Project kick-off: bench tester for bending clear film

Laboratories that develop flexible displays need to fold clear film to a known gap, again and again, and watch it age. We will build them a bench tester that bends a film in a loop between two upright parallel faces, closed by a motor. Each laboratory bolts it to its own bench and runs it from its own programs. We expect to sell twenty a year, at a middle price.

What it must do:
- Take samples 120 mm wide, 130 mm long and 0.05 to 0.3 mm thick, changed without tools.
- Close to a gap of 5 mm, with at least 90 mm of powered travel at 40 mm/s, in steps of 0.02 mm or finer.
- Open to 125 mm for other samples. This range need not all be powered.
- Carry 0.5 kg of sample and leads on a moving face.
- Stand 30 N pushing the faces apart at their top edges, with the gap there growing by less than 0.15 mm.
- Run 200,000 full-travel cycles between services.
- Never drive metal against metal at the faces, whatever the operator has reset.

Limits:
- 480 x 200 x 185 mm at any setting, without outside plugs, and 10 kg.
- Bench threads are M5, on a rectangle of 250 x 150 mm.
- A separate control box holds the motor driver, a 24 V, 50 W supply and the stop button.
- Clean, dry room air.

We are a small maker of precision stages, and milling is our trade. At this volume no piece may need its own mould or casting pattern. One fitter builds each machine with hand tools and gauge blocks.

The designer's answer:

**What the film asks of the machine**

A loop between parallel faces pushes with about 2.9 x B / (gap - t)², where B = E x width x t³ / 12. For polyester (4 GPa), 120 wide and 0.125 thick, B is 78 N mm², so at a gap of 4 mm the push is 2.9 x 78 / 3.88² = 15 N. The brief's 30 N therefore covers thin films at the smallest gap. A 0.2 film reaches 30 N near 5.8 mm and a 0.3 film near 10.5 mm.

The motor is the harsher load. Stalled, it can press the faces together with 850 N (decision 4).

**Decisions**

1. **One face moves.** Driving both would keep the loop's crown still, but needs a second guide and drive. The fixed plate stands on a riser. The moving one stands on a table at the same level, 70 mm above the bench.

2. **Plates 95 high and 150 wide.** The loop uses 2.2 times the gap in film length, and the rest lies on the plates. With 6 mm gripped at each end, a 130 mm sample has 118 free. At a gap of 4 each side climbs (118 - 8.8) / 2 = 55 mm above the clamps, which end at 38. That makes 93, so the film stays backed. The plates are 20 thick at the foot and taper to 8.

3. **Clamp bars sunk into the plates.** Bars screwed onto the faces lose: even 3 mm bars would meet at a gap of 6. Mine sit in a groove 8.5 deep and stand 1.2 proud, so they meet only at 2.4. A heel bears on the groove's floor, and a thin lip presses the film onto a rubber cord. Two thumb knobs draw each bar in, and springs push it open. Left undone, the bars stand 3.2 proud and touch from a gap of 6.4. In aluminium that would be metal on metal, so both are milled from glass-fibre laminate.

4. **Ball screw 8 x 2, straight on the motor.**
   - A belt on a 40 mm-per-turn pulley moves 0.2 mm a full step, ten times too coarse. The screw gives 2 / 200 = 0.01 mm.
   - The table runs 200,000 x 0.2 m = 40 km between services. A plain nut's thread would slide π x 8 / 2 = 12.6 times as far, about 500 km, so I take rolling balls.
   - 40 mm/s is 1200 rpm. There the motor leaves about 0.08 N m: 2π x 0.9 x 0.08 / 0.002, or about 225 N, against 142 N from a 0.3 film at a gap of 5, plus friction. At a creep, 0.3 N m gives 850 N.
   - The screw is rated 1.3 kN, and the coupling 1.2 N m against the motor's 0.42. A matched angular-contact pair takes the thrust, so the Oldham coupling carries none.

5. **Crossed-roller guides, 200 long.** The plates' top is 108 above the rollers. A plain slide with 0.05 mm of play over 125 mm would tilt it by 0.04 mm, and would wear. Rollers are preloaded by eight set screws. Film force makes 30 N x 117 mm = 3.5 N m about the screw, under 60 N on half a cage's length, against a rating of 3.4 kN. All 25 rollers in each cage stay between both rails over the whole travel. A rack and pinion stops cage creep.

6. **100 mm powered, 78 mm by hand.** One long stage would need 125 - 5 = 120 mm of travel, so 20 mm more screw, channel and cover for a range used only now and then. Instead the stage stands on a slotted plate, guided by a rib on the base. Drawn 34 mm in from its outermost setting, it runs from a gap of 4 to 104. Fully out, it reaches 138. Four M5 screws at about 3 kN and a friction of 0.15 hold 1.8 kN, twice the stall force.

7. **The closing end is guarded from the fixed side.** Sensors on the stage shift with it, so they can't know the gap. A plunger switch in the riser trips at 3.5 mm, and polyurethane pads in the plates touch at 3. The stage keeps its own optical limits 1 mm past each end, and bumpers at 3 mm.

8. **Base 12 thick.** Between the riser and the first stage screws, 120 mm of base bends freely. With M = 30 x 159 = 4770 N mm and I = 180 x 12³ / 12, the gap's top opens by 0.05 mm. An 8 mm base would open by 0.17 and fail alone.

**Wires that stay still**

Motor and sensors are on the standing half of the stage, so none of the machine's own wires flexes in a test; only leads on the sample do. The motor and sensor leads end at one twelve-pole socket. The gap switch has its own lead in a pocket of the riser and its own socket. Each optical signal is low while its beam is clear, so a limit with a broken wire reads as reached.

**Making twenty a year**

- Frame, plates, blocks and housings: 6061-T6, milled and black anodised. Fits are masked, and each is cut in one set-up.
- Sensor cover and flag: 5052-H32 sheet, laser-cut and bent, with an inner radius equal to the thickness.
- Clamp bars: FR4 glass-fibre laminate, milled.
- Bearing spacer: turned from 303 stainless steel.
- Clamp springs: wound from 301 stainless wire.
- Sensor board: FR4 with three soldered slot sensors.
- Bought: rails, screw and nut, bearings, coupling, NEMA 17 motor, knobs, pads, bumpers, cord, switch and sockets.

**Assembly**

1. Hold the nut finger-tight in its housing. Build bearings, retainer, screw, spacer, locknut, coupling and motor into the motor bracket.
2. Screw the rails to the table and stage base, but leave the rail at the set screws slack. Lower the drive into the channel.
3. Run the table on from the tail with its cages until its shoulder meets the nut housing. Set the preload and tighten that rail, then fix the housing.
4. With the table at the motor's end, tighten the nut's flange through the open tail. Add the tail block and bearing.
5. Fit sensors, flag and cover, then the slotted plate.
6. Join riser, base and stage. Set both jaws on their dowels and close them on two equal gauge blocks before tightening.
7. Set the gap switch on gauge blocks and lock it. Add springs, bars and knobs.

For bolting down, the stage is drawn fully in, which uncovers the rear bench screws.

**Check against the brief**

- Sample 120 x 130 mm: met; the grip cord is 140 long. Grip over 0.05 to 0.3 mm: to be tested.
- Change without tools: met, by thumb knobs.
- Gap of 5 mm: met, 4. Powered travel: met, 100 mm. Widest gap: met, 138 mm.
- 40 mm/s: to be tested; the force worked above rests on an estimate of the motor's torque at that speed. Step: met, 0.01 mm.
- 0.5 kg on the moving side: met; 5 N against the guides' 3.4 kN.
- Opening under 30 N: to be tested. The base takes 0.05 mm and each plate under 0.005; the other pieces, guides and joints share the rest of the 0.15.
- 200,000 cycles: to be tested.
- No metal contact: met. With the clamps left undone, the bars touch from a gap of 6.4, but laminate on laminate and only against their springs. With the clamps shut, the pads should give about 0.3 mm at stall, which leaves 0.3 before the bars meet, or 0.1 with a 0.3 film. That give is to be tested, but even bars pressed together keep the plates 2 x 1.2 = 2.4 apart. Laminate bends more than aluminium and its threads wear sooner, so the bars' grip and threads have to be tested too.
- Size: met, 433 x 180 x 165 mm with the stage fully out.
- Mass: met as drawn, under 9 kg: about 7.5 of aluminium and 1 of the rest. With the missing cover it is still to be summed.
- Bench pattern: met, M5 holes at 250 x 150 mm.
- Supply of 24 V, 50 W: not shown. The shaft takes 0.08 x 126 = 10 W at full speed; the losses of winding and driver must be added from their data sheets.
- Running from a laboratory's own programs: open; the control box's commands aren't worked out.
- Clean, dry room air: met; the aluminium is anodised, and lubricated bearing steel needs no more there.
- One fitter with hand tools: met; dowels and gauge blocks place the pieces, and none is cut at assembly.
- No moulds or patterns for our own pieces: met. Price: not costed; that needs quotes before release.

Guarding is missed: the closing plates are an open pinch point, and that can't stay. Before release they need a clear cover with a switch that takes the power off the motor while it is open. It has to fit within 200 x 185 mm and the last kilogram, and each opening costs a new homing. Still to be worked out are where its hinge and switch go, and how the table runs in and out of it at every shift without a new pinch. The model doesn't yet have this cover or its switch.

Weak spots still open:
- A 0.3 film pushes with 142 N at a gap of 5, far above the 30 N that sets the stiffness, so the gap opens further there, by 0.24 mm from the base alone. The buyer must say whether a program may correct for it; if not, the base must be thicker. At a gap of 4 this film takes all of the motor's force at full speed, so the motor must run slower.
- A 130 mm sample forms a free loop only below a gap of about 54 mm. Wider tests need longer film, which would climb past the plates at small gaps. Whether 54 mm is enough is another question for the buyer.
- Four M3 screws hold the motor bracket against a closing stall. At 1.3 kN each, friction gives about 0.8 kN, so it may creep by the holes' play. A dowel into the stage base must stop that; none is drawn yet.
- The thrust bearings' rating at 850 N must be confirmed with their supplier.
- The axis runs open loop, so lost steps show only at the next homing; how often to home has to be settled.

design.py (build123d, millimetres) builds the pieces and their assembly, and ends with product, the parts list, where each made piece names the folder of its shop programs. Its other words: bodies: what moves as one, the first standing still; joins: how the copies of a body hold; joints: a tree, each at 0 in the pose drawn; after: joints that move first; holds_by: the pair that keeps a setting, or hand, or load; flexible: thin and springy; stops: copies that meet at the end of a range; couples: gears, screws, belts and cables; followers: pushed along until they touch; springs: their two ends; cables: drawn only; order: each copy with the way it comes from, and how far; show: about six seconds of the product at work; comes_out: pulls right out; yearly: how many are made in a year; spec: the ratings, loads, sizes and flows of such a product; drives: what moves each axis; tools: tool points with their payload; unit: two parts of one bought reducer or screw; tolerances: datums, sizes and fits that matter, by piece. Part 1 of 2:

FILE: design.py
"""Film bending tester: a stepper-driven crossed-roller stage moves one upright plate against a fixed one."""

import math

from build123d import *


UP, DOWN, LEFT, RIGHT, NEAR, FAR = (0, 0, 1), (0, 0, -1), (-1, 0, 0), (1, 0, 0), (0, -1, 0), (0, 1, 0)
ON_FACE = (Align.CENTER, Align.CENTER, Align.MIN)
UNDER_FACE = (Align.CENTER, Align.CENTER, Align.MAX)


def corners(a, b):
    """The four places at plus and minus a and b."""
    return [(-a, -b), (a, -b), (a, b), (-a, b)]


# Threads, screws and dowels, by thread size (ISO 261, ISO 273, ISO 4762, ISO 2338)
PITCH = {3: 0.5, 4: 0.7, 5: 0.8}
CORE = {3: 2.5, 4: 3.3, 5: 4.2}
CLEARANCE = {3: 3.4, 4: 4.5, 5: 5.5}
COUNTERBORE = {3: 6, 4: 8, 5: 9.5}
SUNK = {3: 3.5, 4: 4.5, 5: 5.5}
HEAD = {3: 5.5, 4: 7, 5: 8.5}
KEY = {3: 2.5, 4: 3, 5: 4}
RUN_OUT = 2  # pitches of drilled hole under a blind thread
POINT_ANGLE = 118
DOWEL_D, DOWEL_L, DOWEL_PROUD, DOWEL_DEEP = 4, 10, 4, 6.5
DOWEL_PRESS = 3.98  # reamed: 0.01 to 0.03 tight on an m6 pin
DOWEL_SLIP, DOWEL_SLOT_L, DOWEL_ROOM = 4.04, 6, 5  # the loose part's hole and slot
DOWEL_CORE, DOWEL_CORE_PAST = 3.8, 1
EDGE = 0.5  # chamfer of the outer edges
LEAD_IN = 0.3

# Base
BASE_L, BASE_W, BASE_T, BASE_R = 365, 180, 12, 10
RIB_X0, RIB_X1, RIB_W, RIB_H, RIB_R = 91, 362, 99.9, 2, 2  # guides the slotted plate
SLOT_Y, BASE_HOLE_X, BASE_HOLE_PITCH = 70, 108, 50
BASE_TAPS = [(BASE_HOLE_X + k * BASE_HOLE_PITCH, y, BASE_T) for y in (-SLOT_Y, SLOT_Y) for k in range(6)]
SLOT_SCREWS = [BASE_TAPS[k] for k in (1, 3, 7, 9)]
BENCH_X, BENCH_SPAN, BENCH_Y = 43, 250, 75  # for M5 bench screws
BENCH_HOLES = [(x, y, BASE_T) for x in (BENCH_X, BENCH_X + BENCH_SPAN) for y in (-BENCH_Y, BENCH_Y)]

# Jaws
JAW_W, JAW_H, JAW_T, JAW_TOP_T, JAW_FOOT_H = 150, 95, 20, 8, 50
GAP = 70
GROOVE_Z, GROOVE_W, GROOVE_DEEP = 27, 10, 8.5
KNOB_Y, KNOB_LIFT, KNOB_THREAD = 45, 1.5, 3  # the studs pull above the groove's middle, between the bar's heel and its lip
KNOB_HOLES = [(JAW_T, y, GROOVE_Z + KNOB_LIFT) for y in (-KNOB_Y, KNOB_Y)]
BACKING_T = 15  # of ledge and adapter plate
JAW_SCREW_Y, JAW_SCREW_SUNK, JAW_TAP_DEEP = (20, 55), 6, 7.5
JAW_SCREWS = [(0, side * y, BACKING_T / 2) for y in JAW_SCREW_Y for side in (-1, 1)]
JAW_DOWEL_Z, KEYWAY_H = 6, 8.5

# Film clamps, for films of 0.05 to 0.3
BAR_H, BAR_DEEP, LIP_T, LIP_H, BAR_OPEN = 9.8, 7, 1, 6, 2
HEEL_W, HEEL_H = 130, 1.5  # bears on the groove's floor
FILM_T, FILM_W, FILM_RISE = 0.2, 120, 41
BAR_PROUD = FILM_T + LIP_T
BAR_TAPS = [(BAR_DEEP, y, KNOB_LIFT) for y in (-KNOB_Y, KNOB_Y)]
CORD_D, CORD_L, CORD_GROOVE_W, CORD_GROOVE_DEEP = 2, 140, 2.5, 1.6  # rubber under the lip, squeezed flush by a fifth
CORD_Z = GROOVE_Z + (BAR_H + LIP_H) / 2
SPRING_D, SPRING_WIRE, SPRING_COILS, SPRING_FREE = 5, 0.5, 5, 11  # opens the bar: 4 N shut, 2 N open
SPRING_SEAT_D, SPRING_SEAT_DEEP = 5.5, 6
SPRING_SEATS = [(GROOVE_DEEP, y, z) for _, y, z in KNOB_HOLES]
SPRING_L = GROOVE_DEEP + SPRING_SEAT_DEEP - BAR_DEEP
KNOB_D, KNOB_L, KNOB_RIBS, KNOB_FLUTE_D = 15, 11, 12, 2
KNOB_SHOULDER_D, KNOB_SHOULDER_L, KNOB_STUD_L, KNOB_ROOT = 5, 4, 20, 6

# The closing end at any shift: tests run down to a gap of 4, the gap switch trips at 3.5, the jaw pads touch at 3, and the clamp bars would meet at 2.4
TRIP_GAP, PAD_GAP = 3.5, 3
PAD_D, PAD_L, PAD_SEAT_D = 12, 8, 11.7  # the pair gives 0.3 under the stalled motor
PAD_SEAT = (0, 37.5, 10)  # off the middle, so that each plate's pad meets the plain face of the other

# Riser and ledge
RISER_L, RISER_H = 38, 58
RISER_SCREWS = [(RISER_L / 2, y, 0) for y in (-55, 0, 55)]
RISER_TAP_DEEP = 11
RISER_DOWELS = [(RISER_L / 2, y, 0) for y in (-40, 40)]
LEDGE_L, LEDGE_SCREW_X, LEDGE_SCREW_Y, LEDGE_TAP_DEEP = RISER_L - JAW_T, 8, (-65, 0, 65), 11
LEDGE_TAPS = [(LEDGE_SCREW_X, y, RISER_H) for y in LEDGE_SCREW_Y]
LEDGE_HOLES = [(LEDGE_L - LEDGE_SCREW_X, y, BACKING_T) for y in LEDGE_SCREW_Y]
LEDGE_DOWELS = [(LEDGE_SCREW_X, y, RISER_H) for y in (-45, 45)]
LEDGE_DOWEL_HOLES = [(LEDGE_L - x, y, 0) for x, y, _ in LEDGE_DOWELS]

# Gap switch in the riser, which the end of the table presses, and its socket (M8 A, 3 pins)
SWITCH_D, SWITCH_PITCH, SWITCH_L, SWITCH_NUT_FLATS, SWITCH_LEAD_D = 5, 0.5, 18, 7, 2
PLUNGER_D, PLUNGER_L, PLUNGER_STROKE, PLUNGER_TRIP = 2, 8, 2.8, 0.3
SWITCH_TAP = (RISER_L, 30, 53)
WIRE_X, WIRE_Y, WIRE_DEEP, WIRE_R = (13, 31), (22, 70), 15, 3.5  # the pocket for its lead, under ledge and bending plate
SOCKET_TAP = (sum(WIRE_X) / 2, JAW_W / 2, 50)
SOCKET_D, SOCKET_PITCH, SOCKET_IN, SOCKET_FLANGE_D, SOCKET_FLANGE_T = 10, 0.75, 12, 13, 3
SOCKET_MATE_D, SOCKET_MATE_DEEP, SOCKET_INSERT_D, SOCKET_PIN_R = 8, 7, 5.4, 1.7

# Slotted plate
SLOTTED_L, SLOTTED_T, SLOTTED_CORNER = 214, 12, 6
WAY_W, WAY_DEEP = 100, 2.5
SLOT_SPAN = 178  # between the centres of a slot's ends
SLOT_RECESS, SLOT_RECESS_W = 5, 10.5
WASHER_D, WASHER_BORE, WASHER_T, WASHER_NECK_D, WASHER_NECK_L = 10, 4.55, 1, 4.4, 1.6  # captive on the slot screws (ISO 10644, ISO 10673)

# Stage base
STAGE_X, STAGE_L, STAGE_W, STAGE_H, STAGE_CORNER = 223, 200, 80, 28, 1
STAGE_SCREWS = corners(75, 28)
STAGE_TAP_DEEP = 13.5
STAGE_DOWELS = [(x, -28) for x in (-50, 50)]
CHANNEL_W, CHANNEL_FLOOR = 24, 7
RAIL_SEAT, RAIL_SEAT_W, SHOULDER_H = 29, 49, 34
AXIS_H = 24  # of the screw above the stage's underside
BLOCK_W = 23.94  # motor bracket and tail block in the channel
BLOCK_FOOT, BLOCK_TOP, BLOCK_TAP_DEEP = AXIS_H - CHANNEL_FLOOR, 10.5, 5.3

# Crossed-roller guides, size 3: 18 wide as a pair, 8 high, M4 holes at 25 pitch
RAIL_L, RAIL_W, RAIL_H, RAIL_PITCH, RAIL_HOLE_Y = 200, 8.3, 8, 25, 3.5
GUIDE_Y, GUIDE_W, RAIL_SUNK, RAIL_TAP_DEEP = 25, 18, 3.1, 6.5
ROLLER_D, ROLLER_L, ROLLER_PITCH, ROLLERS = 3, 2.7, 5, 25
CAGE_T, CAGE_H = 0.5, 7
RAIL_HOLES_X = [(k - 3.5) * RAIL_PITCH for k in range(8)]
INNER_BACK, OUTER_BACK = GUIDE_Y - GUIDE_W / 2, GUIDE_Y + GUIDE_W / 2
RAIL_TAPS = [(x, side * (INNER_BACK + RAIL_HOLE_Y), RAIL_SEAT) for side in (-1, 1) for x in RAIL_HOLES_X]

# Table
TABLE_X, TABLE_H, TABLE_T, TABLE_SEAT = 211, 17, 8, 9
PRELOAD_ROOM = 0.3  # behind the near outer rail
TRACK_W, TRACK_DEEP, TRACK_R = 22.1, 1.5, 2.5  # leads the nut housing up to a shoulder
TABLE_HOLES = [(x, side * (OUTER_BACK - RAIL_HOLE_Y), 0) for side in (-1, 1) for x in RAIL_HOLES_X]
TABLE_GRID = 25
TABLE_TAPS = [(k * TABLE_GRID, side * TABLE_GRID, 0) for k in (-1, 0, 1) for side in (-1, 1)]
TABLE_SMALL_TAPS, TABLE_SMALL_DEEP = [(x, y, 0) for x, y in corners(30, 30) + corners(34, 36)], 5
TABLE_DOWELS = [(x, 0, 0) for x in (-65, -15)]
PRELOAD_TAPS = [(x, -STAGE_W / 2, -TABLE_SEAT - RAIL_H / 2) for x in RAIL_HOLES_X]
SHEET_TAP_DEEP = 6  # for the screws of flag, cover and board

# Adapter plate
ADAPTER_L, ADAPTER_R, WING_T, WING_R = 90, 3, 6, 6
GUARD_L, GUARD_Y, GUARD_T = 44, 62, 3  # a web behind the far wing; it laps the sensor cover over the whole stroke, so that no shear gap opens

# Travel
TRAVEL, OVERRUN, TRIP = (-56, 44), 3, 1  # the limits trip 1 past each end, the bumpers meet at 3
STROKE = (TRAVEL[0] - OVERRUN, TRAVEL[1] + OVERRUN)

# Ball screw 8 x 2 with machined ends, and its flanged nut
SCREW_D, SCREW_LEAD, SCREW_L = 8, 2, 176
JOURNAL_D, JOURNAL_L, LOCK_THREAD_L, LOCK_PITCH = 6, 26, 8, 0.75
DRIVE_END_D, DRIVE_END_L, DRIVE_END_FLAT = 4, 9, 1.6
TAIL_L, CLIP_GROOVE_D, CLIP_GROOVE_W, CLIP_T = 9, 5.7, 0.8, 0.7
NUT_D, NUT_L, NUT_FLANGE_D, NUT_FLANGE_T, NUT_FLATS, NUT_CIRCLE = 14, 12, 27, 4, 18, 21
NUT_HOLES = [(0, y, z) for y, z in corners(NUT_CIRCLE / 2 * math.sin(math.radians(30)), NUT_CIRCLE / 2 * math.cos(math.radians(30)))]
NUT_X = 208  # its flange's seat; the flange faces the tail

# Nut housing; the nut floats in its bore until it has found the screw's line
HOUSING_L, HOUSING_W, HOUSING_FOOT, HOUSING_BORE, HOUSING_BORE_DEEP = 38, 22, 14, 14.4, 13
HOUSING_CORNER = TRACK_R  # its chamfers clear the track's round corners, so that its face seats on the shoulder
HOUSING_TOP = RAIL_SEAT + RAIL_H - AXIS_H + TABLE_SEAT - TABLE_T + TRACK_DEEP
SCREW_WAY_D, FLANGE_TAP_DEEP, HOUSING_TAP_DEEP = 10, 7, 9.2
HOUSING_TAPS = [(16, y, HOUSING_TOP) for y in (-6.5, 6.5)]
TABLE_NUT_HOLES = [(NUT_X + x - TABLE_X, y, 0) for x, y, _ in HOUSING_TAPS]

# Bearings 706 and 606, spacer, locknut and bumpers
BEARING_D, BEARING_W, INNER_RING_D, OUTER_RING_BORE = 17, 6, 9.4, 14
SPACER_D, SPACER_BORE, SPACER_L = 9, 6.05, 6
LOCKNUT_L, LOCKNUT_FLATS = 5, 10
BUMPER_D, BUMPER_BORE, BUMPER_L, BUMPER_SEAT, BUMPER_SEAT_D = 14, 9, 10, 2, 13.6

# Motor bracket
BRACKET_W, NECK_L, FLANGE_T, FLANGE_H = 48, 38, 8, 42
NOSE_L, BEARING_SEAT_DEEP = 17, 14
NOSE_TAPS = [(x, y, -BLOCK_FOOT) for x in (-13, -4) for y in (-7, 7)]
WINDOW_X, WINDOW_W, WINDOW_R = 10, 21, 3.5
KEY_SLOT_X, KEY_SLOT_L, KEY_SLOT_W, KEY_SLOT_DEEP = 5.5, 26, 2.5, 7  # over the locknut
SPACER_WAY_D, COUPLING_WAY_D, COUPLING_WAY_X = 14, 20, 33
SOCKET_WAY_D, SOCKET_WAY_X = 16, 2  # room for a 10 mm socket on the locknut
PILOT_BORE, PILOT_DEEP = 22.05, 3  # NEMA 17 pilot
NECK_TAPS = [(26, -BRACKET_W / 2, 0)]

# Bearing retainer
RETAINER_W, RETAINER_T, RETAINER_R, RETAINER_BORE, SPIGOT_D, SPIGOT_L = 23, 4.5, 3, 11, 16.95, 2.5
RETAINER_SCREWS, RETAINER_TAP_DEEP = corners(8.5, 7.5), 6

# Tail block
TAIL_BLOCK_L, TAIL_BORE_DEEP = 14, 10.5
TAIL_TAPS = [(TAIL_BLOCK_L / 2, y, -BLOCK_FOOT) for y in (-7, 7)]
BLOCK_HOLES = [(STAGE_L / 2 + x, y, 0) for x, y, _ in NOSE_TAPS] + [(x - STAGE_L / 2, y, 0) for x, y, _ in TAIL_TAPS]

# Stepper motor, NEMA 17, and Oldham coupling
MOTOR_W, MOTOR_L, MOTOR_CAP_L, CAP_CORNER, STACK_CORNER, MOTOR_BLEND = 42.3, 40, 10, 4.5, 7, 4
MOTOR_HOLES, MOTOR_TAP_DEEP = corners(15.5, 15.5), 4.5
PILOT_D, PILOT_L, SHAFT_D, SHAFT_L, SHAFT_FLAT, SHAFT_FLAT_L = 22, 2, 5, 20, 2, 15
LEAD_D, MOTOR_POLES, MOTOR_SOCKET_Z = 3, 6, -6
COUPLING_D, HUB_L, DISC_L, TENON_W, TENON_L = 19, 8.5, 5, 4, 2
DISC_PLAY = 0.25  # to each hub
SET_SCREW_L = 5

# Sensor housing, cover and flag
COVER_T, FLAG_T = 1.5, 1  # each is bent with its thickness as the inner radius
COVER_W, COVER_H = 16, 44
COVER_NOSE = 12  # reaches past the housing, under the adapter's guard
SENSOR_HOUSING_W, SENSOR_HOUSING_H, SENSOR_HOUSING_LIFT = 19, 30, 1
END_WALL, PANEL_T, TROUGH_FLOOR, BAY_X, BAY_FLOOR = 8, 4, 10, 62, 5
RELIEF_DEEP, RELIEF_Z = 1, STAGE_H - SENSOR_HOUSING_LIFT  # above the stage base, the end walls stand back from the moving table
SIDE_HOLE_Z, SIDE_TAP_DEEP, SIDE_SUNK = 5, 7, 5
SENSOR_HOUSING_HOLES = [(x, SENSOR_HOUSING_W, SIDE_HOLE_Z) for x in (-50, 40)]
SIDE_TAPS = [(x, STAGE_W / 2, z + SENSOR_HOUSING_LIFT) for x, _, z in SENSOR_HOUSING_HOLES]
COVER_TAPS = [(x, SENSOR_HOUSING_W, SIDE_HOLE_Z) for x in (-85, -15, 55)]
COVER_HOLES = [(x + COVER_NOSE / 2, COVER_T, z) for x, _, z in COVER_TAPS]
SENSOR_Y = SENSOR_HOUSING_W / 2
BOARD_SEAT, BOARD_SEAT_L = 13, 8
BOARD_TAPS = [(x, SENSOR_Y, BOARD_SEAT) for x in (-63, 29)]
FLAG_W, FLAG_LEG, FLAG_STEP, FLAG_BLADE, FLAG_HOLE_Z = 16, 4.5, 10.5, 20.5, -5.5  # heights from its holes
FLAG_TAPS = [(x, STAGE_W / 2, FLAG_HOLE_Z) for x in (-4, 4)]
SPARE_FLAG_TAPS = [(x, -y, z) for x, y, z in FLAG_TAPS]  # for a stage with its sensors on the near side
COVER_LINE = [(COVER_T / 2, 0), (COVER_T / 2, COVER_H - COVER_T / 2), (COVER_T - COVER_W, COVER_H - COVER_T / 2)]
FLAG_LINE = [(FLAG_T / 2, FLAG_LEG), (FLAG_T / 2, FLAG_T / 2 - FLAG_STEP), (SENSOR_Y, FLAG_T / 2 - FLAG_STEP), (SENSOR_Y, -FLAG_BLADE)]

# Sensor board, slot sensors and connector
BOARD_X0, BOARD_X1, BOARD_W, BOARD_T, BOARD_R, BOARD_HOLE_D = -88, 61, 17, 1.6, 1, 3.2
SENSOR_L, SENSOR_W, SENSOR_H, SENSOR_GAP, SENSOR_FLOOR = 6, 13, 11, 5, 3
SENSORS_X = [TABLE_X - STAGE_X + x for x in (TRAVEL[0] - TRIP - FLAG_W / 2, sum(TRAVEL) / 2, TRAVEL[1] + TRIP + FLAG_W / 2)]
HEADER_L, HEADER_H, HEADER_PITCH, HEADER_ENDS, PLUG_OUT, BOARD_POLES = 7.6, 4.8, 2, 1.9, 2.5, 5  # JST PH
CONNECTOR_Z, CONNECTOR_HOLE, CONNECTOR_D, CONNECTOR_FLANGE_D, CONNECTOR_OUT, CONNECTOR_IN, CUP_L = 22.5, 11.1, 11, 14, 8, 8, 3
PANEL_NUT_FLATS, PANEL_NUT_T = 13, 2
GLAND_Z, GLAND_HOLE, GLAND_D, GLAND_FLATS, GLAND_OUT, GLAND_IN = 10, 6.1, 6, 8, 9, 6.5

# Places in the machine
STAGE_Z = BASE_T + SLOTTED_T
AXIS_Z = STAGE_Z + AXIS_H
RAIL_Z = STAGE_Z + RAIL_SEAT + RAIL_H / 2
TABLE_Z = BASE_T + RISER_H
MOVING_X = RISER_L + GAP
ADAPTER_X = MOVING_X + JAW_T
ADAPTER_HOLES = [(TABLE_X + x - ADAPTER_X, y, BACKING_T) for x, y, _ in TABLE_TAPS if x <= 0]
ADAPTER_DOWELS = [(TABLE_X + x - ADAPTER_X, y, 0) for x, y, _ in TABLE_DOWELS]
BRACKET_X, TAIL_X = STAGE_X + STAGE_L / 2, STAGE_X - STAGE_L / 2
SHOULDER_X = BRACKET_X - NOSE_L + BEARING_SEAT_DEEP - 2 * BEARING_W
TAIL_BEARING_X = SHOULDER_X - SCREW_L - BEARING_W
MOTOR_X = BRACKET_X + NECK_L + FLANGE_T
DISC_X = MOTOR_X - SHAFT_L - DISC_L / 2  # the motor's shaft ends flush with its hub
SWITCH_OUT = TABLE_X - STAGE_L / 2 - MOVING_X + TRIP_GAP + PLUNGER_TRIP - PLUNGER_STROKE  # of its nose, from the riser
CAGE_X = (STAGE_X + TABLE_X) / 2
SHIFT = (SLOT_SCREWS[1][0] - STAGE_X - SLOT_SPAN / 2, SLOT_SCREWS[0][0] - STAGE_X + SLOT_SPAN / 2)


# Features that many pieces share. Each takes points on a face and the way that this face looks.
def on(points, way):
    return [Plane(p, z_dir=way).location for p in points]


def drilled(points, way, d, deep):
    with Locations(*on(points, way)):
        Cylinder(d / 2, deep, align=UNDER_FACE, mode=Mode.SUBTRACT)


def point_length(d):
    return d / 2 / math.tan(math.radians(POINT_ANGLE / 2))


def blind_drilled(points, way, d, deep):
    drilled(points, way, d, deep)
    with Locations(*[place * Pos(Z=-deep) for place in on(points, way)]):
        Cone(0, d / 2, point_length(d), align=UNDER_FACE, mode=Mode.SUBTRACT)


def tapped(points, way, size, deep):
    drilled(points, way, size, deep)
    blind_drilled(points, way, CORE[size], deep + RUN_OUT * PITCH[size])


def counterbored(points, way, size, through, sunk=None):
    drilled(points, way, CLEARANCE[size], through)
    drilled(points, way, COUNTERBORE[size], sunk or SUNK[size])


def seat(points, way, d, deep):
    """A fitted bore with its lead-in."""
    drilled(points, way, d, deep)
    with Locations(*on(points, way)):
        Cone(d / 2, d / 2 + LEAD_IN, LEAD_IN, align=UNDER_FACE, mode=Mode.SUBTRACT)


def blind_reamed(points, way, d, deep):
    seat(points, way, d, deep)
    blind_drilled(points, way, DOWEL_CORE, deep + DOWEL_CORE_PAST)


def dowel_hole_and_slot(hole, slot, angle):
    """In an underside: a hole for one dowel, and for the other a slot that points at it."""
    blind_reamed([hole], DOWN, DOWEL_SLIP, DOWEL_ROOM)
    with BuildSketch(Plane.XY) as outline:
        with Locations(slot[:2]):
            SlotOverall(DOWEL_SLOT_L, DOWEL_SLIP, rotation=angle)
    extrude(outline.sketch, amount=DOWEL_ROOM, mode=Mode.SUBTRACT)


def jaw_keyway():
    """Takes the dowel of a bending plate; it is open below, so that the plate stands on its foot."""
    with BuildSketch(Plane.XY) as outline:
        SlotCenterToCenter(2 * DOWEL_PROUD, DOWEL_SLIP)
    extrude(outline.sketch, amount=KEYWAY_H, mode=Mode.SUBTRACT)


def block(x0, x1, width, z0, z1, y=0, mode=Mode.ADD):
    with Locations(((x0 + x1) / 2, y, z0)):
        Box(x1 - x0, width, z1 - z0, align=ON_FACE, mode=mode)


def round_x(d, x0, x1, mode=Mode.ADD):
    """A cylinder on the x axis."""
    with Locations(*on([(x0, 0, 0)], RIGHT)):
        Cylinder(d / 2, x1 - x0, align=ON_FACE, mode=mode)


def rims(part, axis=Axis.Z):
    """The edges round the lowest and the highest face."""
    faces = part.faces().sort_by(axis)
    return faces[0].outer_wire().edges() + faces[-1].outer_wire().edges()


def ends(part):
    circles = part.edges().filter_by(GeomType.CIRCLE).group_by(Axis.X)
    return circles[0] + circles[-1]


# Made pieces
def make_base():
    with BuildPart() as base:
        with BuildSketch():
            RectangleRounded(BASE_L, BASE_W, BASE_R, align=(Align.MIN, Align.CENTER))
        extrude(amount=BASE_T)
        chamfer(rims(base), EDGE)
        with BuildSketch(Plane.XY.offset(BASE_T)):
            with Locations((RIB_X0, 0)):
                RectangleRounded(RIB_X1 - RIB_X0, RIB_W, RIB_R, align=(Align.MIN, Align.CENTER))
        extrude(amount=RIB_H)
        chamfer(base.edges().group_by(Axis.Z)[-1], EDGE)
        drilled(BASE_TAPS, UP, 5, BASE_T)
        counterbored(BENCH_HOLES, UP, 5, BASE_T)
        counterbored(RISER_SCREWS, DOWN, 5, BASE_T)
        seat([(x, y, BASE_T) for x, y, _ in RISER_DOWELS], UP, DOWEL_PRESS, BASE_T)
    return base.part


def make_slotted_plate():
    slots = [(0, -SLOT_Y), (0, SLOT_Y)]
    with BuildPart() as plate:
        block(-SLOTTED_L / 2, SLOTTED_L / 2, BASE_W, 0, SLOTTED_T)
        chamfer(plate.edges().filter_by(Axis.Z), SLOTTED_CORNER)
        chamfer(rims(plate), EDGE)
        with BuildSketch(Plane.XY.offset(SLOTTED_T)):
            with Locations(*slots):
                SlotCenterToCenter(SLOT_SPAN, SLOT_RECESS_W)
        extrude(amount=-SLOT_RECESS, mode=Mode.SUBTRACT)
        chamfer([e for w in plate.faces().sort_by(Axis.Z)[-1].inner_wires() for e in w.edges()], EDGE)
        with BuildSketch():
            with Locations(*slots):
                SlotCenterToCenter(SLOT_SPAN, CLEARANCE[5])
        extrude(amount=SLOTTED_T, mode=Mode.SUBTRACT)
        block(-SLOTTED_L, SLOTTED_L, WAY_W, 0, WAY_DEEP, mode=Mode.SUBTRACT)
        counterbored([(x, y, WAY_DEEP) for x, y in STAGE_SCREWS], DOWN, 5, SLOTTED_T)
        seat([(x, y, SLOTTED_T) for x, y in STAGE_DOWELS], UP, DOWEL_PRESS, SLOTTED_T)
    return plate.part


def make_stage_base():
    half = STAGE_L / 2
    with BuildPart() as stage:
        block(-half, half, STAGE_W, 0, STAGE_H)
        chamfer(stage.edges().filter_by(Axis.Z), STAGE_CORNER)
        chamfer(stage.edges().filter_by(Axis.X).group_by(Axis.Z)[-1] + stage.edges().filter_by(Axis.X).group_by(Axis.Z)[0], EDGE)
        block(-half, half, RAIL_SEAT_W, STAGE_H, RAIL_SEAT)
        block(-half, half, 2 * INNER_BACK, RAIL_SEAT, SHOULDER_H)
        block(-half, half, CHANNEL_W, CHANNEL_FLOOR, SHOULDER_H, mode=Mode.SUBTRACT)
        chamfer([e for e in stage.edges().filter_by(Axis.X).group_by(Axis.Z)[-1]], EDGE)
        tapped(RAIL_TAPS, UP, 3, RAIL_TAP_DEEP)
        tapped([(x, y, 0) for x, y in STAGE_SCREWS], DOWN, 5, STAGE_TAP_DEEP)
        counterbored(BLOCK_HOLES, DOWN, 3, CHANNEL_FLOOR)
        dowel_hole_and_slot((*STAGE_DOWELS[0], 0), STAGE_DOWELS[1], 0)
        tapped(SIDE_TAPS, FAR, 3, SIDE_TAP_DEEP)
    return stage.part


def make_table():
    half = STAGE_L / 2
    with BuildPart() as table:
        block(-half, half, STAGE_W, -TABLE_H, 0)
        chamfer(table.edges().filter_by(Axis.Z), STAGE_CORNER)
        chamfer(rims(table), EDGE)
        block(-half, half, 2 * OUTER_BACK + PRELOAD_ROOM, -TABLE_H, -TABLE_SEAT, y=-PRELOAD_ROOM / 2, mode=Mode.SUBTRACT)
        chamfer(table.edges().filter_by(Axis.X).group_by(Axis.Z)[0].sort_by(Axis.Y)[1:3], LEAD_IN)
        block(-half, half, 2 * GUIDE_Y, -TABLE_SEAT, -TABLE_T, mode=Mode.SUBTRACT)
        with BuildSketch(Plane.XY.offset(-TABLE_T)):
            with Locations((NUT_X - TABLE_X, 0)):
                RectangleRounded(STAGE_L, TRACK_W, TRACK_R, align=(Align.MIN, Align.CENTER))
        extrude(amount=TRACK_DEEP, mode=Mode.SUBTRACT)
        counterbored(TABLE_HOLES, UP, 4, TABLE_SEAT)
        counterbored(TABLE_NUT_HOLES, UP, 4, TABLE_T)
        drilled(TABLE_TAPS, UP, 4, TABLE_SEAT)
        tapped(TABLE_SMALL_TAPS, UP, 3, TABLE_SMALL_DEEP)
        seat(TABLE_DOWELS, UP, DOWEL_PRESS, TABLE_T)
        drilled(PRELOAD_TAPS, NEAR, 3, STAGE_W / 2 - OUTER_BACK)
        tapped(FLAG_TAPS, FAR, 3, SHEET_TAP_DEEP)
        tapped(SPARE_FLAG_TAPS, NEAR, 3, SHEET_TAP_DEEP)
    return table.part


def make_nut_housing():
    with BuildPart() as housing:
        block(0, HOUSING_L, HOUSING_W, -HOUSING_FOOT, HOUSING_TOP)
        chamfer(housing.edges().filter_by(Axis.Z), HOUSING_CORNER)
        chamfer(housing.edges().group_by(Axis.Z)[-1], LEAD_IN)
        round_x(SCREW_WAY_D, 0, HOUSING_L, Mode.SUBTRACT)
        seat([(0, 0, 0)], LEFT, HOUSING_BORE, HOUSING_BORE_DEEP)
        tapped(NUT_HOLES, LEFT, 3, FLANGE_TAP_DEEP)
        tapped(HOUSING_TAPS, UP, 4, HOUSING_TAP_DEEP)
    return housing.part


def make_motor_bracket():
    face = NECK_L + FLANGE_T
    with BuildPart() as bracket:
        block(-NOSE_L, 0, BLOCK_W, -BLOCK_FOOT, BLOCK_TOP)
        block(0, NECK_L, BRACKET_W, -BLOCK_TOP, BLOCK_TOP)
        block(NECK_L, face, BRACKET_W, -FLANGE_H / 2, FLANGE_H / 2)
        with BuildSketch():
            with Locations((WINDOW_X, 0)):
                RectangleRounded(NECK_L - WINDOW_X, WINDOW_W, WINDOW_R, align=(Align.MIN, Align.CENTER))
        extrude(amount=BLOCK_TOP, both=True, mode=Mode.SUBTRACT)
        with BuildSketch(Plane.XY.offset(BLOCK_TOP)):
            with Locations((KEY_SLOT_X, 0)):
                SlotOverall(KEY_SLOT_L, KEY_SLOT_W, rotation=90)
        extrude(amount=-KEY_SLOT_DEEP, mode=Mode.SUBTRACT)
        round_x(SPACER_WAY_D, -NOSE_L, face, Mode.SUBTRACT)
        round_x(SOCKET_WAY_D, SOCKET_WAY_X, face, Mode.SUBTRACT)
        round_x(COUPLING_WAY_D, COUPLING_WAY_X, face, Mode.SUBTRACT)
        seat([(-NOSE_L, 0, 0)], LEFT, BEARING_D, BEARING_SEAT_DEEP)
        seat([(face, 0, 0)], RIGHT, PILOT_BORE, PILOT_DEEP)
        counterbored([(NECK_L, y, z) for y, z in MOTOR_HOLES], LEFT, 3, FLANGE_T)
        tapped([(-NOSE_L, y, z) for y, z in RETAINER_SCREWS], LEFT, 3, RETAINER_TAP_DEEP)
        tapped(NOSE_TAPS, DOWN, 3, BLOCK_TAP_DEEP)
        tapped(NECK_TAPS, NEAR, 3, SHEET_TAP_DEEP)
    return bracket.part


def make_bearing_retainer():
    face = -SPIGOT_L - RETAINER_T
    with BuildPart() as retainer:
        with BuildSketch(Plane.YZ.offset(face)):
            RectangleRounded(RETAINER_W, 2 * BLOCK_TOP, RETAINER_R)
        extrude(amount=RETAINER_T)
        round_x(SPIGOT_D, -SPIGOT_L, 0)
        chamfer(retainer.edges().group_by(Axis.X)[-1], LEAD_IN)
        round_x(RETAINER_BORE, face, 0, Mode.SUBTRACT)
        seat([(face, 0, 0)], LEFT, BUMPER_SEAT_D, BUMPER_SEAT)
        drilled([(face, y, z) for y, z in RETAINER_SCREWS], LEFT, CLEARANCE[3], RETAINER_T)
    return retainer.part


def make_bearing_spacer():
    with BuildPart() as spacer:
        Cylinder(SPACER_D / 2, SPACER_L, align=ON_FACE)
        Hole(SPACER_BORE / 2)
        chamfer(spacer.edges().filter_by(GeomType.CIRCLE), LEAD_IN)
    return spacer.part


def make_tail_block():
    with BuildPart() as tail:
        block(0, TAIL_BLOCK_L, BLOCK_W, -BLOCK_FOOT, BLOCK_TOP)
        round_x(SCREW_WAY_D, 0, TAIL_BLOCK_L, Mode.SUBTRACT)
        seat([(0, 0, 0)], LEFT, BEARING_D, TAIL_BORE_DEEP)
        seat([(TAIL_BLOCK_L, 0, 0)], RIGHT, BUMPER_SEAT_D, BUMPER_SEAT)
        tapped(TAIL_TAPS, DOWN, 3, BLOCK_TAP_DEEP)
    return tail.part


def make_sensor_housing():
    half, width = STAGE_L / 2, SENSOR_HOUSING_W
    with BuildPart() as housing:
        block(-half, half, width, 0, SENSOR_HOUSING_H, y=SENSOR_Y)
        block(END_WALL - half, BAY_X, width, TROUGH_FLOOR, SENSOR_HOUSING_H, y=SENSOR_Y, mode=Mode.SUBTRACT)
        block(BAY_X, half - PANEL_T, width, BAY_FLOOR, SENSOR_HOUSING_H, y=SENSOR_Y, mode=Mode.SUBTRACT)
        block(-half, half, RELIEF_DEEP, RELIEF_Z, SENSOR_HOUSING_H, y=RELIEF_DEEP / 2, mode=Mode.SUBTRACT)
        for x, _, _ in BOARD_TAPS:
            block(x - BOARD_SEAT_L / 2, x + BOARD_SEAT_L / 2, width, TROUGH_FLOOR, BOARD_SEAT, y=SENSOR_Y)
        tapped(BOARD_TAPS, UP, 3, SHEET_TAP_DEEP)
        tapped(COVER_TAPS, FAR, 3, SHEET_TAP_DEEP)
        counterbored(SENSOR_HOUSING_HOLES, FAR, 3, width, SIDE_SUNK)
        drilled([(half, SENSOR_Y, CONNECTOR_Z)], RIGHT, CONNECTOR_HOLE, PANEL_T)
        drilled([(half, SENSOR_Y, GLAND_Z)], RIGHT, GLAND_HOLE, PANEL_T)
    return housing.part


def bent_strip(line, width, thick):
    """Sheet along a centre line in y and z, with the bends' radii."""
    with BuildPart() as strip:
        with BuildSketch(Plane.YZ):
            with BuildLine() as middle:
                FilletPolyline(*line, radius=1.5 * thick)
            trace(middle.line, thick)
        extrude(amount=width / 2, both=True)
    return strip.part


def make_sensor_cover():
    with BuildPart() as cover:
        add(bent_strip(COVER_LINE, STAGE_L + COVER_NOSE, COVER_T))
        drilled(COVER_HOLES, FAR, CLEARANCE[3], COVER_T)
    return cover.part


def make_sensor_flag():
    with BuildPart() as flag:
        add(bent_strip(FLAG_LINE, FLAG_W, FLAG_T))
        drilled([(x, FLAG_T, 0) for x, _, _ in FLAG_TAPS], FAR, CLEARANCE[3], FLAG_T)
    return flag.part


def make_sensor_board():
    with BuildPart() as board:
        with BuildSketch():
            with Locations((BOARD_X0, 0)):
                RectangleRounded(BOARD_X1 - BOARD_X0, BOARD_W, BOARD_R, align=(Align.MIN, Align.CENTER))
        extrude(amount=BOARD_T)
        drilled([(x, 0, BOARD_T) for x, _, _ in BOARD_TAPS], UP, BOARD_HOLE_D, BOARD_T)
    return board.part


def make_adapter_plate():
    with BuildPart() as adapter:
        with BuildSketch() as outline:
            Rectangle(ADAPTER_L, STAGE_W, align=(Align.MIN, Align.CENTER))
            Rectangle(WING_T, JAW_W, align=(Align.MIN, Align.CENTER))
            fillet(outline.vertices().group_by(Axis.X)[-1], ADAPTER_R)
            fillet([v for v in outline.vertices() if abs(v.X - WING_T) < EDGE and abs(v.Y) < JAW_W / 2 - EDGE], WING_R)
        extrude(amount=BACKING_T)
        with BuildSketch() as guard:
            add(outline.sketch)
            Rectangle(GUARD_L, GUARD_Y, align=Align.MIN)
            fillet([v for v in guard.vertices() if (round(v.X), round(v.Y)) == (GUARD_L, GUARD_Y)], ADAPTER_R)
            fillet([v for v in guard.vertices() if (round(v.X), round(v.Y)) in ((WING_T, GUARD_Y), (GUARD_L, STAGE_W / 2))], WING_R)
        extrude(amount=GUARD_T)
        chamfer(rims(adapter), EDGE)
        counterbored(ADAPTER_HOLES, UP, 4, BACKING_T)
        dowel_hole_and_slot(ADAPTER_DOWELS[0], ADAPTER_DOWELS[1], 0)
        tapped(JAW_SCREWS[:2], LEFT, 4, JAW_TAP_DEEP)
        drilled(JAW_SCREWS[2:], LEFT, 4, WING_T)
        jaw_keyway()
    return adapter.part


def make_riser():
    with BuildPart() as riser:
        block(0, RISER_L, JAW_W, 0, RISER_H)
        chamfer(riser.edges().filter_by(Axis.Z), EDGE)
        tapped(RISER_SCREWS, DOWN, 5, RISER_TAP_DEEP)
        dowel_hole_and_slot(RISER_DOWELS[0], RISER_DOWELS[1], 90)
        tapped(LEDGE_TAPS, UP, 4, LEDGE_TAP_DEEP)
        blind_reamed(LEDGE_DOWELS, UP, DOWEL_PRESS, DOWEL_DEEP)
        with BuildSketch(Plane.XY.offset(RISER_H)):
            with Locations((WIRE_X[0], WIRE_Y[0])):
                RectangleRounded(WIRE_X[1] - WIRE_X[0], WIRE_Y[1] - WIRE_Y[0], WIRE_R, align=Align.MIN)
        extrude(amount=-WIRE_DEEP, mode=Mode.SUBTRACT)
        drilled([SWITCH_TAP], RIGHT, SWITCH_D, RISER_L - WIRE_X[1])
        drilled([SOCKET_TAP], FAR, SOCKET_D, JAW_W / 2 - WIRE_Y[1])
    return riser.part


def make_ledge():
    with BuildPart() as ledge:
        block(0, LEDGE_L, JAW_W, 0, BACKING_T)
        chamfer(rims(ledge), EDGE)
        counterbored(LEDGE_HOLES, UP, 4, BACKING_T)
        tapped(JAW_SCREWS, LEFT, 4, JAW_TAP_DEEP)
        dowel_hole_and_slot(*LEDGE_DOWEL_HOLES, 90)
        jaw_keyway()
    return ledge.part


def make_bending_plate():
    with BuildPart() as plate:
        block(0, JAW_T, JAW_W, 0, JAW_H)
        chamfer(plate.faces().sort_by(Axis.X)[0].edges(), EDGE)
        with BuildSketch(Plane.XZ):  # the taper of its back
            Polygon((JAW_T, JAW_FOOT_H), (JAW_T, JAW_H), (JAW_TOP_T, JAW_H), align=None)
        extrude(amount=JAW_W / 2, both=True, mode=Mode.SUBTRACT)
        block(0, GROOVE_DEEP, JAW_W, GROOVE_Z - GROOVE_W / 2, GROOVE_Z + GROOVE_W / 2, mode=Mode.SUBTRACT)
        with BuildSketch(Plane.YZ):
            with Locations((0, CORD_Z)):
                SlotCenterToCenter(CORD_L, CORD_GROOVE_W)
        extrude(amount=CORD_GROOVE_DEEP, mode=Mode.SUBTRACT)
        drilled(KNOB_HOLES, RIGHT, CLEARANCE[KNOB_THREAD], JAW_T)
        drilled(SPRING_SEATS, LEFT, SPRING_SEAT_D, SPRING_SEAT_DEEP)
        seat([PAD_SEAT], LEFT, PAD_SEAT_D, PAD_L - PAD_GAP)
        counterbored(JAW_SCREWS, LEFT, 4, JAW_T, JAW_SCREW_SUNK)
        blind_reamed([(JAW_T, 0, JAW_DOWEL_Z)], RIGHT, DOWEL_PRESS, DOWEL_DEEP)
    return plate.part


def make_clamp_bar():
    """A strap clamp in the groove of a bending plate: its heel stands on the groove's floor, and its lip presses the film onto the grip cord."""
    with BuildPart() as bar:
        block(-BAR_PROUD, BAR_DEEP, JAW_W, -BAR_H / 2, BAR_H / 2)
        block(-BAR_PROUD, -FILM_T, JAW_W, BAR_H / 2, BAR_H / 2 + LIP_H)
        chamfer(bar.edges().filter_by(Axis.Y).group_by(Axis.X)[-1].sort_by(Axis.Z)[-1], LEAD_IN)
        block(BAR_DEEP, GROOVE_DEEP, HEEL_W, -BAR_H / 2, HEEL_H - BAR_H / 2)
        chamfer(bar.edges().filter_by(Axis.Y).group_by(Axis.X)[-1].sort_by(Axis.Z)[0], LEAD_IN)
        drilled(BAR_TAPS, RIGHT, KNOB_THREAD, BAR_DEEP + BAR_PROUD)
    return bar.part


def make_clamp_spring():
    with BuildPart() as spring:
        Cylinder(SPRING_D / 2, SPRING_L, align=ON_FACE)
        Hole(SPRING_D / 2 - SPRING_WIRE)
    return spring.part


# Bought parts
def socket(z, flats, deep):
    with BuildSketch(Plane.XY.offset(z)) as hexagon:
        RegularPolygon(flats / 2, 6, major_radius=False)
    extrude(hexagon.sketch, amount=-deep, mode=Mode.SUBTRACT)


def make_cap_screw(size, length):
    with BuildPart() as screw:
        Cylinder(HEAD[size] / 2, size, align=ON_FACE)
        Cylinder(size / 2, length, align=UNDER_FACE)
        chamfer(rims(screw), size / 10)
        socket(size, KEY[size], 0.55 * size)
    return screw.part


def make_slot_screw(length):
    """Its thread is rolled after the washer is on, which keeps the washer on the neck."""
    with BuildPart() as screw:
        add(make_cap_screw(5, length))
        Cylinder(WASHER_D / 2, WASHER_NECK_L, align=UNDER_FACE, mode=Mode.SUBTRACT)
        Cylinder(WASHER_NECK_D / 2, WASHER_NECK_L, align=UNDER_FACE)
    return screw.part


def make_slot_washer():
    with BuildPart() as washer:
        Cylinder(WASHER_D / 2, WASHER_T, align=UNDER_FACE)
        Hole(WASHER_BORE / 2)
    return washer.part


def make_button_screw(length):
    with BuildPart() as screw:
        with BuildSketch(Plane.XZ):  # ISO 7380 M3
            with BuildLine():
                Polyline((1.15, 1.65), (0, 1.65), (0, -length), (1.15, -length), (1.5, 0.35 - length), (1.5, 0), (2.85, 0), (2.85, 0.25))
                RadiusArc((2.85, 0.25), (1.15, 1.65), -3.5)
            make_face()
        revolve(axis=Axis.Z)
        socket(1.65, 2, 1)
    return screw.part


def make_set_screw():
    with BuildPart() as screw:
        Cylinder(1.5, SET_SCREW_L, align=UNDER_FACE)
        chamfer(screw.edges().sort_by(Axis.Z)[0], 0.35)
        socket(0, 1.5, 2)
    return screw.part


def make_dowel():
    with BuildPart() as dowel:
        Cylinder(DOWEL_D / 2, DOWEL_L, align=ON_FACE)
        chamfer(rims(dowel), DOWEL_D / 10)
    return dowel.part


def make_rail(outer):
    """Its origin lies on the line of the rollers, and its back is at +y."""
    face, back, vee = GUIDE_W / 2 - RAIL_W, GUIDE_W / 2, ROLLER_D / math.sqrt(2)
    way = DOWN if outer else UP
    holes = [(x, back - RAIL_HOLE_Y, way[2] * RAIL_H / 2) for x in RAIL_HOLES_X]
    with BuildPart() as rail:
        block(-RAIL_L / 2, RAIL_L / 2, RAIL_W, -RAIL_H / 2, RAIL_H / 2, y=(face + back) / 2)
        chamfer(rail.edges().filter_by(Axis.X), LEAD_IN)
        with BuildSketch(Plane.YZ):
            RegularPolygon(vee, 4)
        extrude(amount=RAIL_L / 2, both=True, mode=Mode.SUBTRACT)
        drilled(holes, way, 4 if outer else CORE[4], RAIL_H)
        drilled(holes, way, COUNTERBORE[3], RAIL_SUNK)
    return rail.part


def make_roller_cage():
    with BuildPart() as cage:
        Box(ROLLERS * ROLLER_PITCH, CAGE_T, CAGE_H)
        with Locations(*[Location(((k - ROLLERS // 2) * ROLLER_PITCH, 0, 0), (45 if k % 2 else -45, 0, 0)) for k in range(ROLLERS)]):
            Cylinder(ROLLER_D / 2, ROLLER_L)
    return cage.part


def make_ball_screw():
    """Its origin is the shoulder that seats on the fixed bearings."""
    tail, thread, end = -SCREW_L - BEARING_W, JOURNAL_L - LOCK_THREAD_L, JOURNAL_L + DRIVE_END_L
    with BuildPart() as screw:
        round_x(SCREW_D, -SCREW_L, 0)
        round_x(JOURNAL_D, -SCREW_L - TAIL_L, JOURNAL_L)
        round_x(DRIVE_END_D, JOURNAL_L, end)
        chamfer(ends(screw), LEAD_IN)
        for x0, x1, root in ((tail - CLIP_GROOVE_W, tail, CLIP_GROOVE_D), (thread - 1.5 * LOCK_PITCH, thread, JOURNAL_D - 1.4 * LOCK_PITCH)):
            round_x(JOURNAL_D, x0, x1, Mode.SUBTRACT)
            round_x(root, x0, x1)
        block(JOURNAL_L + 1, end, DRIVE_END_D, -DRIVE_END_D, -DRIVE_END_FLAT, mode=Mode.SUBTRACT)
    return screw.part


def make_ball_nut():
    with BuildPart() as nut:
        round_x(NUT_FLANGE_D, 0, NUT_FLANGE_T)
        block(0, NUT_FLANGE_T, NUT_FLATS, -NUT_FLANGE_D, NUT_FLANGE_D, mode=Mode.INTERSECT)
        round_x(NUT_D, -NUT_L, 0)
        chamfer(nut.edges().group_by(Axis.X)[0], EDGE)
        round_x(SCREW_D + 0.1, -NUT_L, NUT_FLANGE_T, Mode.SUBTRACT)
        drilled(NUT_HOLES, LEFT, CLEARANCE[3], NUT_FLANGE_T)
    return nut.part


def make_ring(outside, bore, length):
    with BuildPart() as ring:
        round_x(outside, 0, length)
        round_x(bore, 0, length, Mode.SUBTRACT)
        chamfer(ends(ring), LEAD_IN)
    return ring.part


def make_outer_ring():
    with BuildPart() as ring:
        add(make_ring(BEARING_D, OUTER_RING_BORE, BEARING_W))
        round_x(OUTER_RING_BORE + 1, EDGE, BEARING_W - EDGE)  # balls and shields
        round_x(INNER_RING_D + 0.1, 0, BEARING_W, Mode.SUBTRACT)
    return ring.part


def make_hex_nut(flats, thread, length):
    with BuildPart() as nut:
        with BuildSketch(Plane.YZ):
            RegularPolygon(flats / 2, 6, major_radius=False)
            Circle(thread / 2, mode=Mode.SUBTRACT)
        extrude(amount=length)
    return nut.part


def make_circlip():
    with BuildPart() as clip:  # DIN 471, 6 x 0.7
        with BuildSketch(Plane.YZ):
            with Locations((0, 0.26)):
                Circle(3.9)
            with Locations((0, -3.5)):
                RectangleRounded(6.3, 3.6, 1.2)
            Circle(CLIP_GROOVE_D / 2, mode=Mode.SUBTRACT)
            Rectangle(1.5, 6, align=(Align.CENTER, Align.MAX), mode=Mode.SUBTRACT)
            with Locations((-1.95, -3.9), (1.95, -3.9)):
                Circle(0.6, mode=Mode.SUBTRACT)
        extrude(amount=-CLIP_T)
    return clip.part


def make_coupling_hub(bore, upright):
    """Its origin is the face against the disc, and its set screw comes from below."""
    width, height = (TENON_W, COUPLING_D) if upright else (COUPLING_D, TENON_W)
    with BuildPart() as hub:
        block(-TENON_L, 0, width, -height / 2, height / 2)
        round_x(COUPLING_D, -TENON_L, 0, Mode.INTERSECT)
        round_x(COUPLING_D, 0, HUB_L)
        chamfer(hub.edges().group_by(Axis.X)[-1], EDGE)
        round_x(bore, -TENON_L, HUB_L, Mode.SUBTRACT)
        drilled([(HUB_L / 2, 0, -COUPLING_D / 2)], DOWN, 3, COUPLING_D / 2)
    return hub.part


def make_coupling_disc():
    half = DISC_L / 2 - DISC_PLAY
    with BuildPart() as disc:
        round_x(COUPLING_D, -half, half)
        round_x(SHAFT_D + 1, -half, half, Mode.SUBTRACT)
        block(-half, TENON_L - half, COUPLING_D, -TENON_W / 2, TENON_W / 2, mode=Mode.SUBTRACT)
        block(half - TENON_L, half, TENON_W, -COUPLING_D, COUPLING_D, mode=Mode.SUBTRACT)
    return disc.part


def motor_section(x0, x1, corner):
    with BuildSketch(Plane.YZ.offset(x0)) as section:
        Rectangle(MOTOR_W, MOTOR_W)
        chamfer(section.vertices(), corner)
        fillet(section.vertices(), MOTOR_BLEND)
    extrude(section.sketch, amount=x1 - x0)


def make_motor_caps():
    with BuildPart() as caps:
        motor_section(0, MOTOR_CAP_L, CAP_CORNER)
        motor_section(MOTOR_L - MOTOR_CAP_L, MOTOR_L, CAP_CORNER)
        chamfer(caps.faces().sort_by(Axis.X)[-1].edges(), 1)
        round_x(PILOT_D, -PILOT_L, 0)
        round_x(SHAFT_D + 0.1, -PILOT_L, MOTOR_CAP_L - 1, Mode.SUBTRACT)
        drilled([(0, y, z) for y, z in MOTOR_HOLES], LEFT, 3, MOTOR_TAP_DEEP)
        drilled([(MOTOR_L, y, z) for y, z in MOTOR_HOLES], RIGHT, HEAD[3], 1.5)
    return caps.part


def make_motor_stator():
    with BuildPart() as stator:
        motor_section(MOTOR_CAP_L, MOTOR_L - MOTOR_CAP_L, STACK_CORNER)
    return stator.part


def make_motor_shaft():
    with BuildPart() as shaft:
        round_x(SHAFT_D, -SHAFT_L, MOTOR_CAP_L - 1.2)
        chamfer(ends(shaft), LEAD_IN)
        block(-SHAFT_L, SHAFT_FLAT_L - SHAFT_L, SHAFT_D, -SHAFT_D, -SHAFT_FLAT, mode=Mode.SUBTRACT)
    return shaft.part


def make_knob_head():
    with BuildPart() as head:
        with BuildSketch(Plane.YZ.offset(KNOB_SHOULDER_L)):
            Circle(KNOB_D / 2)
        extrude(amount=KNOB_L)
        chamfer(ends(head), 1)
        with BuildSketch(Plane.YZ.offset(KNOB_SHOULDER_L)):
            with PolarLocations(KNOB_D / 2, KNOB_RIBS):
                Circle(KNOB_FLUTE_D / 2)
        extrude(amount=KNOB_L, mode=Mode.SUBTRACT)
        add(make_knob_stud(), mode=Mode.SUBTRACT)
    return head.part


def make_knob_stud():
    with BuildPart() as stud:
        round_x(KNOB_THREAD, -KNOB_STUD_L, 0)
        chamfer(stud.edges().group_by(Axis.X)[0], LEAD_IN)
        round_x(KNOB_SHOULDER_D, 0, KNOB_SHOULDER_L + 1)
        with BuildSketch(Plane.YZ.offset(KNOB_SHOULDER_L + 1)):  # the hexagon that the head is moulded over
            RegularPolygon(KNOB_ROOT / 2, 6, major_radius=False)
        extrude(amount=KNOB_ROOT)
    return stud.part


def make_slot_sensor():
    with BuildPart() as sensor:
        block(-SENSOR_L / 2, SENSOR_L / 2, SENSOR_W, 0, SENSOR_H)
        block(-SENSOR_L / 2, SENSOR_L / 2, SENSOR_GAP, SENSOR_FLOOR, SENSOR_H, mode=Mode.SUBTRACT)
    return sensor.part


def make_header(poles):
    width = poles * HEADER_PITCH + HEADER_ENDS
    with BuildPart() as header:
        block(-HEADER_L, 0, width, 0, HEADER_H)
        block(-5, 0, width - 1.6, 0.6, HEADER_H - 0.8, mode=Mode.SUBTRACT)
        block(-5, 0, 5, HEADER_H - 0.8, HEADER_H, mode=Mode.SUBTRACT)  # keyway
        block(-4, -2.5, width, 1.5, 3, mode=Mode.SUBTRACT)  # windows for the plug's barbs
    return header.part


def make_plug(poles):
    width = poles * HEADER_PITCH + HEADER_ENDS
    with BuildPart() as plug:
        block(-5, 0, width - 1.6, 0.6, HEADER_H - 0.8)
        block(-5, 0, 5, HEADER_H - 0.8, HEADER_H)  # key
        block(-3.5, -2.5, width - 1, 1.5, 3)  # barbs
        block(0, PLUG_OUT, width, 0.3, HEADER_H)
    return plug.part

def make_connector():
    """Its origin is the flange's seat on the panel."""
    with BuildPart() as connector:
        round_x(CONNECTOR_D, -CONNECTOR_IN, CONNECTOR_OUT)
        round_x(CONNECTOR_FLANGE_D, 0, 2)
        chamfer(ends(connector), EDGE)
        round_x(CONNECTOR_D - 2, 2, CONNECTOR_OUT, Mode.SUBTRACT)
        block(2, CONNECTOR_OUT - 1, 1.2, CONNECTOR_D / 2 - 1.6, CONNECTOR_D / 2 - 0.5)  # key
        with BuildSketch(Plane.YZ.offset(-CONNECTOR_IN - CUP_L)):  # solder cups and pins
            for radius, count in ((3, 9), (1.1, 3)):
                with PolarLocations(radius, count, start_angle=-90):
                    Circle(0.4)
        extrude(amount=CUP_L + CONNECTOR_IN + CONNECTOR_OUT - 2)
    return connector.part


def make_gland():
    """Drawn shut on the motor lead; its origin is its seat on the panel."""
    with BuildPart() as gland:
        add(make_hex_nut(GLAND_FLATS, LEAD_D, GLAND_OUT - 2))
        round_x(GLAND_FLATS, 0, GLAND_OUT)
        fillet(gland.edges().group_by(Axis.X)[-1], 1.5)
        round_x(GLAND_D, -GLAND_IN, 0)
        round_x(LEAD_D, -GLAND_IN, GLAND_OUT, Mode.SUBTRACT)
    return gland.part


def make_rod(d, length):
    with BuildPart() as rod:
        round_x(d, 0, length)
        chamfer(ends(rod), LEAD_IN)
    return rod.part


def make_gap_switch():
    """Its origin is its nose."""
    with BuildPart() as switch:
        round_x(SWITCH_D, -SWITCH_L, 0)
        chamfer(ends(switch), LEAD_IN)
        round_x(PLUNGER_D + 0.05, -PLUNGER_L, 0, Mode.SUBTRACT)
    return switch.part


def make_gap_socket():
    """Its origin is the flange's seat on the riser."""
    with BuildPart() as shell:
        round_x(SOCKET_D, -SOCKET_IN, 0)
        round_x(SOCKET_FLANGE_D, 0, SOCKET_FLANGE_T)
        chamfer(ends(shell), LEAD_IN)
        floor = SOCKET_FLANGE_T - SOCKET_MATE_DEEP
        round_x(SOCKET_MATE_D, floor, SOCKET_FLANGE_T, Mode.SUBTRACT)
        round_x(SOCKET_INSERT_D, floor, SOCKET_FLANGE_T - EDGE)
        block(floor, SOCKET_FLANGE_T, 0.9, SOCKET_INSERT_D / 2 - 0.4, SOCKET_INSERT_D / 2, mode=Mode.SUBTRACT)  # keyway
        for start, length, mode in ((floor, SOCKET_MATE_DEEP, Mode.SUBTRACT), (-SOCKET_IN, -CUP_L, Mode.ADD)):  # contacts and solder cups
            with BuildSketch(Plane.YZ.offset(start)):
                with PolarLocations(SOCKET_PIN_R, 3, start_angle=-90):
                    Circle(0.5)
            extrude(amount=length, mode=mode)
    return shell.part


def make_film():
    """The specimen: two clamped ends, and half an ellipse for its free loop"""
    with BuildPart() as film:
        for inset, mode in ((0, Mode.ADD), (FILM_T, Mode.SUBTRACT)):
            with BuildSketch(Plane.XZ):
                Ellipse(GAP / 2 - inset, FILM_RISE - inset)
                split(bisect_by=Plane.XZ, keep=Keep.BOTTOM)
                Rectangle(GAP - 2 * inset, LIP_H, align=(Align.CENTER, Align.MAX))
            extrude(amount=FILM_W / 2, both=True, mode=mode)
    return film.part


def sunk_in(frame, points, way, deep):
    """The places of screws whose heads seat so deep under these points of a piece."""
    return [frame * place * Pos(Z=-deep) for place in on(points, way)]


def dowels_in(frame, points, way):
    return [frame * place * Pos(Z=DOWEL_PROUD - DOWEL_L) for place in on(points, way)]


def on_axis(x):
    return Pos(x, 0, AXIS_Z)


HALF_TURN = Rot(Z=180)
AT_RISER, AT_SLOTTED, AT_STAGE, AT_TABLE = Pos(Z=BASE_T), Pos(STAGE_X, 0, BASE_T), Pos(STAGE_X, 0, STAGE_Z), Pos(TABLE_X, 0, TABLE_Z)
AT_LEDGE, AT_ADAPTER = Pos(LEDGE_L, 0, TABLE_Z) * HALF_TURN, Pos(ADAPTER_X, 0, TABLE_Z)
AT_JAWS = [Pos(RISER_L, 0, TABLE_Z) * HALF_TURN, Pos(MOVING_X, 0, TABLE_Z)]
AT_KNOBS = [jaw * Pos(p) for jaw in AT_JAWS for p in KNOB_HOLES]
AT_SPRINGS = [place for jaw in AT_JAWS for place in sunk_in(jaw, SPRING_SEATS, LEFT, SPRING_SEAT_DEEP)]
AT_SLOT_SCREWS = sunk_in(Pos(Z=SLOTTED_T), SLOT_SCREWS, UP, SLOT_RECESS - WASHER_T)
AT_SWITCH = AT_RISER * Pos(SWITCH_TAP) * Pos(X=SWITCH_OUT)
AT_GAP_SOCKET = AT_RISER * Pos(SOCKET_TAP) * Rot(Z=90)
AT_SENSOR_HOUSING = AT_STAGE * Pos(0, STAGE_W / 2, SENSOR_HOUSING_LIFT)
AT_BOARD = AT_SENSOR_HOUSING * Pos(0, SENSOR_Y, BOARD_SEAT)
AT_HEADER = AT_BOARD * Pos(BOARD_X1, 0, BOARD_T)
AT_CONNECTOR = AT_SENSOR_HOUSING * Pos(STAGE_L / 2, SENSOR_Y, CONNECTOR_Z)
AT_GLAND = AT_SENSOR_HOUSING * Pos(STAGE_L / 2, SENSOR_Y, GLAND_Z)
AT_MOTOR_SOCKET = Plane((MOTOR_X + MOTOR_L - (MOTOR_CAP_L + HEADER_H) / 2, MOTOR_W / 2 + HEADER_L, AXIS_Z + MOTOR_SOCKET_Z), x_dir=FAR, z_dir=RIGHT).location
AT_FILM = Pos(RISER_L + GAP / 2, 0, TABLE_Z + GROOVE_Z + BAR_H / 2 + LIP_H)
RETAINER_X = SHOULDER_X - SPIGOT_L - RETAINER_T

if __name__ == "__main__":
    m3x8, m3x10, m3x20 = (make_cap_screw(3, length) for length in (8, 10, 20))
    m4x10, m4x16, m4x20 = (make_cap_screw(4, length) for length in (10, 16, 20))
    m5x16, set_screw, dowel = make_cap_screw(5, 16), make_set_screw(), make_dowel()
    button, long_button = make_button_screw(6), make_button_screw(10)
    bending_plate, clamp_bar, knob_head, knob_stud = make_bending_plate(), make_clamp_bar(), make_knob_head(), make_knob_stud()
    inner_rail, outer_rail, cage, slot_sensor = make_rail(False), make_rail(True), make_roller_cage(), make_slot_sensor()
    inner_ring, outer_ring = make_ring(INNER_RING_D, JOURNAL_D, BEARING_W), make_outer_ring()
    bumper, pad, cord = make_ring(BUMPER_D, BUMPER_BORE, BUMPER_L), make_rod(PAD_D, PAD_L), make_rod(CORD_D, CORD_L)
    clamp_spring, slot_screw, slot_washer = make_clamp_spring(), make_slot_screw(16), make_slot_washer()
    pair = [on_axis(SHOULDER_X + k * BEARING_W) for k in range(2)]
    hub_screws = [(DISC_X + side * (DISC_L + HUB_L) / 2, 0, AXIS_Z - flat) for side, flat in ((-1, DRIVE_END_FLAT), (1, SHAFT_FLAT))]
